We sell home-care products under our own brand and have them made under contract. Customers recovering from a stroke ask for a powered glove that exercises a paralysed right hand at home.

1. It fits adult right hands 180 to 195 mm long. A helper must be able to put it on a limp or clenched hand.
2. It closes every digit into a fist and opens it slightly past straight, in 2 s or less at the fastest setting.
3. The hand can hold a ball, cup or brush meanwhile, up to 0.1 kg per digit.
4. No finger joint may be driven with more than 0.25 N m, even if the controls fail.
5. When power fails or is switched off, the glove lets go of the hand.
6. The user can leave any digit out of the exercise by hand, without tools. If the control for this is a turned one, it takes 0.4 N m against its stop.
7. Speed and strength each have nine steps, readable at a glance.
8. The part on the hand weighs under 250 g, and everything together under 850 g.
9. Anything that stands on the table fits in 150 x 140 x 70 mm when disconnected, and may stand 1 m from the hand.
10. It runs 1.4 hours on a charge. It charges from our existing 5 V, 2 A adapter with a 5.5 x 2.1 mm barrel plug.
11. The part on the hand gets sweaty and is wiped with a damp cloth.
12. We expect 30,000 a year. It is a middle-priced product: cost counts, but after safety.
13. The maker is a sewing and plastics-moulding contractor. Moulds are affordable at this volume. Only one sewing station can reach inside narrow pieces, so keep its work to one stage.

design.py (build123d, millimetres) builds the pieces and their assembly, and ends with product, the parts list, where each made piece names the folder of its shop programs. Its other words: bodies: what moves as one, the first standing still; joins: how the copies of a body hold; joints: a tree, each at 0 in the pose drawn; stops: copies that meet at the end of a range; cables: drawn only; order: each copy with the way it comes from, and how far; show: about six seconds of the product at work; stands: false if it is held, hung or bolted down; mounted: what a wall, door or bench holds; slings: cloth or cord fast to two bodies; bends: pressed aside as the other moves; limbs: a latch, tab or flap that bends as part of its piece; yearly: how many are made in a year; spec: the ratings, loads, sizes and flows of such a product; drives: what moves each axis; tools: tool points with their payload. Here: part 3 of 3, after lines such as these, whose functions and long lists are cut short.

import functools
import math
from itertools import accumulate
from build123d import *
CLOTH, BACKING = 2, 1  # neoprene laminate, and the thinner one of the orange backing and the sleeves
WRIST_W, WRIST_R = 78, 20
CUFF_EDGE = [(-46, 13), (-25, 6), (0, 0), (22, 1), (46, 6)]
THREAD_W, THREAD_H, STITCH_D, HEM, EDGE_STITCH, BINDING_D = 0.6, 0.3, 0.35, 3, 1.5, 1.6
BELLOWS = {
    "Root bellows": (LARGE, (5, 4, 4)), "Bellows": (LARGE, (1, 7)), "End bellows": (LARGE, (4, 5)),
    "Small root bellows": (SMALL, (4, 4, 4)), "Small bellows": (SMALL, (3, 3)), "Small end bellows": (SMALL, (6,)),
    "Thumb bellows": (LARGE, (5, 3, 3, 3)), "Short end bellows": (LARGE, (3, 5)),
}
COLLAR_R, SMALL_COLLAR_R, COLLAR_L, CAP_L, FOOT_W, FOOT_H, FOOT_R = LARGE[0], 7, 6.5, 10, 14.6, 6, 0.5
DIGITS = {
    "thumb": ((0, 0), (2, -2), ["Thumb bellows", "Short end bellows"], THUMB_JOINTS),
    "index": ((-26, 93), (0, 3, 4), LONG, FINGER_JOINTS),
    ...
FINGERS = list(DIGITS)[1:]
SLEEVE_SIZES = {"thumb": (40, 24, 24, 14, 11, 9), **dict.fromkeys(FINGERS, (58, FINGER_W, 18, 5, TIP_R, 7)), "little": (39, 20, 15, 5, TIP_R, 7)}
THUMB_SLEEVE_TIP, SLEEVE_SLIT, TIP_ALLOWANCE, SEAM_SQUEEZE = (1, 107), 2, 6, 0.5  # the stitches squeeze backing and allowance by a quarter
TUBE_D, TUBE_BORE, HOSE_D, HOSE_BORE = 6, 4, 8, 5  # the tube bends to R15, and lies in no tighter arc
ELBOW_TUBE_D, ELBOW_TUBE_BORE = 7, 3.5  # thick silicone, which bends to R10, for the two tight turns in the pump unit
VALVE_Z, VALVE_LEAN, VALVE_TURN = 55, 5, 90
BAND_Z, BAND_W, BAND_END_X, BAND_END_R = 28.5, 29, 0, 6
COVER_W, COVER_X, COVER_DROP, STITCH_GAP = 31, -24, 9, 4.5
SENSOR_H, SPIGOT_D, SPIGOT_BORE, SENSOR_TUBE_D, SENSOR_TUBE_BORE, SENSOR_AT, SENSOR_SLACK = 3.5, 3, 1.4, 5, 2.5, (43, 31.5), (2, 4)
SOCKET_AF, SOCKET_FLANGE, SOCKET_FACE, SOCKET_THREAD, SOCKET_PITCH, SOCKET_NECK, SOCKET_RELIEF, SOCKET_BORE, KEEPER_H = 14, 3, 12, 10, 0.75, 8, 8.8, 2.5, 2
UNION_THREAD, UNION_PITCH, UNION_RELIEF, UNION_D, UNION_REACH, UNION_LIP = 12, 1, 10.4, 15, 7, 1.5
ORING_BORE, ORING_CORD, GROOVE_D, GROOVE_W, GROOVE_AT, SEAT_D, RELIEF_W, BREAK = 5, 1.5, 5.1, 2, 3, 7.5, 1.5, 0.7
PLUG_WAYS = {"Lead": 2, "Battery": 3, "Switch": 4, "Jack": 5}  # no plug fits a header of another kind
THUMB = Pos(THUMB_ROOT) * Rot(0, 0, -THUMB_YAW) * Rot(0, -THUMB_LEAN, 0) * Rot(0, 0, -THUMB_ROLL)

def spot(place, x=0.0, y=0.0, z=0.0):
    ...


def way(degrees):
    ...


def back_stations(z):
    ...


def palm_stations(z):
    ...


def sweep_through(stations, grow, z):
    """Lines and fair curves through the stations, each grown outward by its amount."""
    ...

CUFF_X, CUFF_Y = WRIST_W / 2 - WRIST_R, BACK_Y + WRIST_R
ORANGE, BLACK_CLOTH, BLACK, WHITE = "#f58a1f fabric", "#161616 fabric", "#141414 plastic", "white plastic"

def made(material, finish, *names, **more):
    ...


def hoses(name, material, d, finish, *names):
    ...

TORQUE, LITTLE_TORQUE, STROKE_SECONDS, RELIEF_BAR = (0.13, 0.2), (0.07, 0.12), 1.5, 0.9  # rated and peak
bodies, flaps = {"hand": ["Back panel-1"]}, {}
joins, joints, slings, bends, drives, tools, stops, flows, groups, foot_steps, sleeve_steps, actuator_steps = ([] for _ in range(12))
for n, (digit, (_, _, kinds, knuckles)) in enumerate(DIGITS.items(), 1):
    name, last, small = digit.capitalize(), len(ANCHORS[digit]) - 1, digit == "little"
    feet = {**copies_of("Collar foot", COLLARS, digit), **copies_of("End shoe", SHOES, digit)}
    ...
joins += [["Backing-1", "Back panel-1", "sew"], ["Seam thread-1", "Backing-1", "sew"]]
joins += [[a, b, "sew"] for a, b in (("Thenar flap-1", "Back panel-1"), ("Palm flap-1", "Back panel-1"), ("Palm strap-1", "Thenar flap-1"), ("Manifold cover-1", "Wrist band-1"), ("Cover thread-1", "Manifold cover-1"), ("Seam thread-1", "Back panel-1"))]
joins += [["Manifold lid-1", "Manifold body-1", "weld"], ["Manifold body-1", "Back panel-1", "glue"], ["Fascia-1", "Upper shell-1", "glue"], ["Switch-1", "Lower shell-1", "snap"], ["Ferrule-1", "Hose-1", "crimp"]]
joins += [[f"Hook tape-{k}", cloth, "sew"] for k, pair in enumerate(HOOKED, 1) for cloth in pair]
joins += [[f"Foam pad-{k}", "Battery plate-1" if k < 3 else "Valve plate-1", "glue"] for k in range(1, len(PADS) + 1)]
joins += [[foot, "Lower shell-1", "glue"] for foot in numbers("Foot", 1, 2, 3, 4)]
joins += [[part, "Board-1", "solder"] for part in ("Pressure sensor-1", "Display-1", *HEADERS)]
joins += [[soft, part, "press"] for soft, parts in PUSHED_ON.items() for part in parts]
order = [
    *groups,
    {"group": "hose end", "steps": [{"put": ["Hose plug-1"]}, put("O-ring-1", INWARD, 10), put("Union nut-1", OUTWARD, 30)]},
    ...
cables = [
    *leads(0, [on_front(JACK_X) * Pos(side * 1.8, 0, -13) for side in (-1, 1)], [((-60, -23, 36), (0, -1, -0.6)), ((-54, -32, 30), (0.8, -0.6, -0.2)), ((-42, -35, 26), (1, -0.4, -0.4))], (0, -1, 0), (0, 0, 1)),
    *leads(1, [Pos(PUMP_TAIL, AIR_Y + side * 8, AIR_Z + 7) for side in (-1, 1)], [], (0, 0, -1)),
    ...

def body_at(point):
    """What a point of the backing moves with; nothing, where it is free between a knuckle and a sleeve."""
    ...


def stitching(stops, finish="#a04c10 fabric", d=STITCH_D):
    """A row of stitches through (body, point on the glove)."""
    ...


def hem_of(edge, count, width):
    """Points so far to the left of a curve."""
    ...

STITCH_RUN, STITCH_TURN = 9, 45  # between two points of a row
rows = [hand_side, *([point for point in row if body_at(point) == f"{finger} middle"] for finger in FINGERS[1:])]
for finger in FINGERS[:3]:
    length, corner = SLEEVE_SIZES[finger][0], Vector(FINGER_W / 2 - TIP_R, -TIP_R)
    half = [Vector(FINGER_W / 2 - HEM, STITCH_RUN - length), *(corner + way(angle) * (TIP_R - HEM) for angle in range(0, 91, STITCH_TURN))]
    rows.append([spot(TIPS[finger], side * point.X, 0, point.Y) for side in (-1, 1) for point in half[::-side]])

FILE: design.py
rows.append([spot(THUMB, FOOT_W / 2 + HEM, 0, THUMB_SLEEVE_TIP[1] - back) for back in range(TIP_ALLOWANCE, SLEEVE_SIZES["thumb"][0], STITCH_RUN)])  # the inner edge of the thumb's sleeve
cables += [stitching([(body_at(point), point) for point in row]) for row in rows]
cuff = [sweep_through(back_stations(0), (0,) * 6, 0)[k] @ t for k, t in ((0, 0), (0, 0.5), (1, 0), (1, 0.5), (2, 0), (2, 0.6), (4, 0.3), (4, 1))]
cuff += [sweep_through(palm_stations(0), (0, 0, grow, 0), 0)[k] @ t for k, t, grow in ((0, 0.5, 0), (1, 0, 0), (1, 0.4, 0), (2, 0, CLOTH), (2, 0.5, CLOTH), (2, 0.95, CLOTH))]
cuff_edge = hem_of(Spline(*CUFF_EDGE), 90, BINDING_D / 2)
cables.append(stitching([("hand", point + Vector(0, 0, min(cuff_edge, key=lambda p: abs(p.X - point.X)).Y)) for point in cuff], BLACK_CLOTH, BINDING_D))
for end, heights in ((0, (46, 58, 70, 80)), (-1, (46, 58, 70, 82, 94, 106))):
    cables.append(stitching([("hand", back_stations(z)[end][0] + Vector(0, 0, z)) for z in heights], BLACK_CLOTH, BINDING_D))
for side in (-1, 1):
    cables.append(stitching([("hand", Vector(-CUFF_X, -CUFF_Y, BAND_Z + side * STITCH_GAP) + way(angle) * (WRIST_R + CLOTH)) for angle in range(95, 176, 20)], "#d2620f fabric"))


def pose(angles, digits=DIGITS):
    return {f"{digit} {knuckle}": angle for digit in digits for (knuckle, *_), angle in zip(DIGITS[digit][3], angles[digit])}


FIST = {"thumb": (25, 40), "index": (70, 85, 20), "middle": (70, 82, 20), "ring": (70, 78, 20), "little": (60, 68, 20)}
STRETCHED, STRAIGHT = {"thumb": (-15, -10), **dict.fromkeys(FINGERS, (-20, -5, -5))}, dict.fromkeys(DIGITS, (0, 0, 0))
loads = [*({"in": vessel, "bar": RELIEF_BAR} for vessel in ("Manifold body-1", "Root bellows-1", "End bellows-1")), {"joint": "index valve", "newton_metres": 0.4}]
product = {
    "name": "Hand rehabilitation robotic glove",
    "yearly": 30000,
    "pieces": {
        # The cloth is neoprene with a loop face; back panel and backing have a warp-knit face that is firm along the hand only, the sleeves a stretch one; the band is elastic and its cover webbing
        **made("fabric", BLACK_CLOTH, "Back panel", "Thenar flap", "Palm flap"),
        **made("fabric", ORANGE, "Backing", "Thumb sleeve", "Finger sleeve", "Little sleeve", flexible=True),
        **made("fabric", ORANGE, "Palm strap", "Wrist band", "Manifold cover"),
        "Seam thread": {"bought": "polyester sewing thread, zigzag stitch", "material": "fabric", "finish": BLACK_CLOTH},
        "Cover thread": {"bought": "polyester sewing thread, box stitch", "material": "fabric", "finish": "#d2620f fabric"},
        "Hook tape": {"bought": "hook tape 16 mm, sew-on", "material": "fabric", "finish": BLACK_CLOTH},
        **made("PP", BLACK, *BELLOWS, flexible=True),  # the blow-moulding grade of PP-EPDM elastomer (TPV), 75 Shore A, 7 MPa, listed under its base resin
        **made("PP", BLACK, "Root nipple", "Coupler"),
        **made("acetal (POM)", BLACK, "Collar foot", "End shoe", "Collar", "Small collar", "Tip cap", "Small tip cap", "Hose insert"),
        **made("acetal (POM)", BLACK, "Root clip", folder="small_collar"),
        **made("ABS", BLACK, "Manifold body", "Manifold lid"),
        **made("acetal (POM)", WHITE, "Valve body", "Valve plug"),
        **made("silicone", "white rubber", "Valve seal"),
        **hoses("polyurethane tube 6 x 4", "TPU", TUBE_D, "black rubber", "Thumb tube", "Index tube", "Middle tube", "Ring tube", "Little tube", "Feed tube", "Thumb loop", "Link tube"),
        **hoses("silicone tube 7 x 3.5", "silicone", ELBOW_TUBE_D, "white rubber", "Return tube", "Socket tube"),
        **hoses("polyurethane hose 8 x 5", "TPU", HOSE_D, "black rubber", "Hose"),
        **hoses("silicone tube 5 x 2.5", "silicone", SENSOR_TUBE_D, "white rubber", "Sensor tube"),
        "Ferrule": {"bought": "crimp ferrule for 8 mm hose", "material": "brass C260", "finish": "brass"},
        **made("brass C360", "brass", "Hose plug"),
        **made("brass C360", "brass", "Union nut", threads=[{"male": False, "d": UNION_THREAD, "pitch": UNION_PITCH, "from": [0, 0, -UNION_REACH], "to": [0, 0, UNION_PITCH]}]),
        **made("brass C360", "brass", "Air socket", threads=[{"male": True, "d": SOCKET_THREAD, "pitch": SOCKET_PITCH, "from": [0, 0, -RELIEF_W], "to": [0, 0, -SOCKET_NECK]},
                                                            {"male": True, "d": UNION_THREAD, "pitch": UNION_PITCH, "from": [0, 0, SOCKET_FLANGE + RELIEF_W], "to": [0, 0, SOCKET_FACE]}]),
        **made("PP", WHITE, "Air cross"),
        **made("foam", "black rubber", "Foam pad"),
        **made("ABS", WHITE, "Lower shell", "Upper shell", "Battery plate", "Valve plate"),
        **made("PC", "#202428 clear", "Fascia"),
        **made("silicone", "#f58a1f rubber", "Keypad"),
        **made("rubber EPDM", "black rubber", "Pump mount"),
        **made("FR4", "green", "Board"),
        "Pump": {"bought": "diaphragm air pump with DC motor 7.4 V 10 W, 10 l/min, +150 -55 kPa", "material": "steel", "finish": "zinc steel", "grams": 170},
        "Solenoid": {"bought": "3/2 solenoid air valve 7.4 V 1.5 W", "material": "steel", "finish": "zinc steel", "grams": 18},
        "Relief valve": {"bought": "in-line relief valve 90 kPa", "material": "acetal (POM)", "finish": WHITE, "grams": 3},
        "Pressure sensor": {"bought": "pressure sensor XGZP6859D, -100 to 200 kPa", "material": "PPS-GF40", "finish": BLACK, "grams": 1},
        "Display": {"bought": "two-digit LED display, 14 mm digits", "material": "PC", "finish": BLACK, "grams": 4},
        "Battery": {"bought": "lithium battery pack 7.4 V 2600 mAh, two 18650 with protection and 68k thermistor", "finish": "#2b62c9 plastic", "grams": 95},

        **{f"{kind} header": {"bought": f"JST XH header S{ways}B-XH-A", "material": "PA6", "finish": WHITE, "grams": (ways + 1) / 10} for kind, ways in PLUG_WAYS.items()},
        **{f"{kind} plug": {"bought": f"JST XH plug XHP-{ways}", "material": "PA6", "finish": WHITE, "grams": (ways + 1) / 10} for kind, ways in PLUG_WAYS.items()},
        "Switch": {"bought": "SWITCH rocker"},
        "Jack": {"bought": "JACK 5.5x2.1"},
        "Jack nut": {"bought": "ISO4035 M8x1"},
        "Socket nut": {"bought": "ISO4035 M10x0.75"},
        "O-ring": {"bought": "ORING 5x1.5"},
        "Washer": {"bought": "large washer DIN 9021 M3", "material": "steel", "finish": "zinc steel"},
        "Screw": {"bought": "TAPPING 2.9x9.5"},
        "Foot": {"bought": "FOOT 10x3"},
    },
    "bodies": bodies,
    "joins": joins,
    "joints": joints,
    "stops": stops,
    "limbs": list(flaps.values()),
    "slings": slings,
    "bends": bends,
    "drives": drives,
    "tools": tools,
    "cables": cables,
    "order": order,
    "show": [
        {"move": pose(FIST), "seconds": 1.5},
        {"move": pose(STRETCHED), "seconds": 1.5},
        {"move": pose(STRAIGHT), "seconds": 1},
        {"move": {"index valve": VALVE_TURN}, "seconds": 0.5},
        {"move": pose(FIST, ("thumb", "middle", "ring", "little")), "seconds": 1.5},
        {"move": pose(STRAIGHT), "seconds": 1},
        {"move": {"index valve": 0}, "seconds": 0.5},
    ],
    "stands": False,
    "mounted": ["Back panel-1"],  # worn on a hand, not fixed to anything; the pump unit stands on its feet
    "spec": {"grams": 675, "volts": 7.4, "watts": 13, "run_hours": 1.4, "flows": flows, "loads": loads},
}
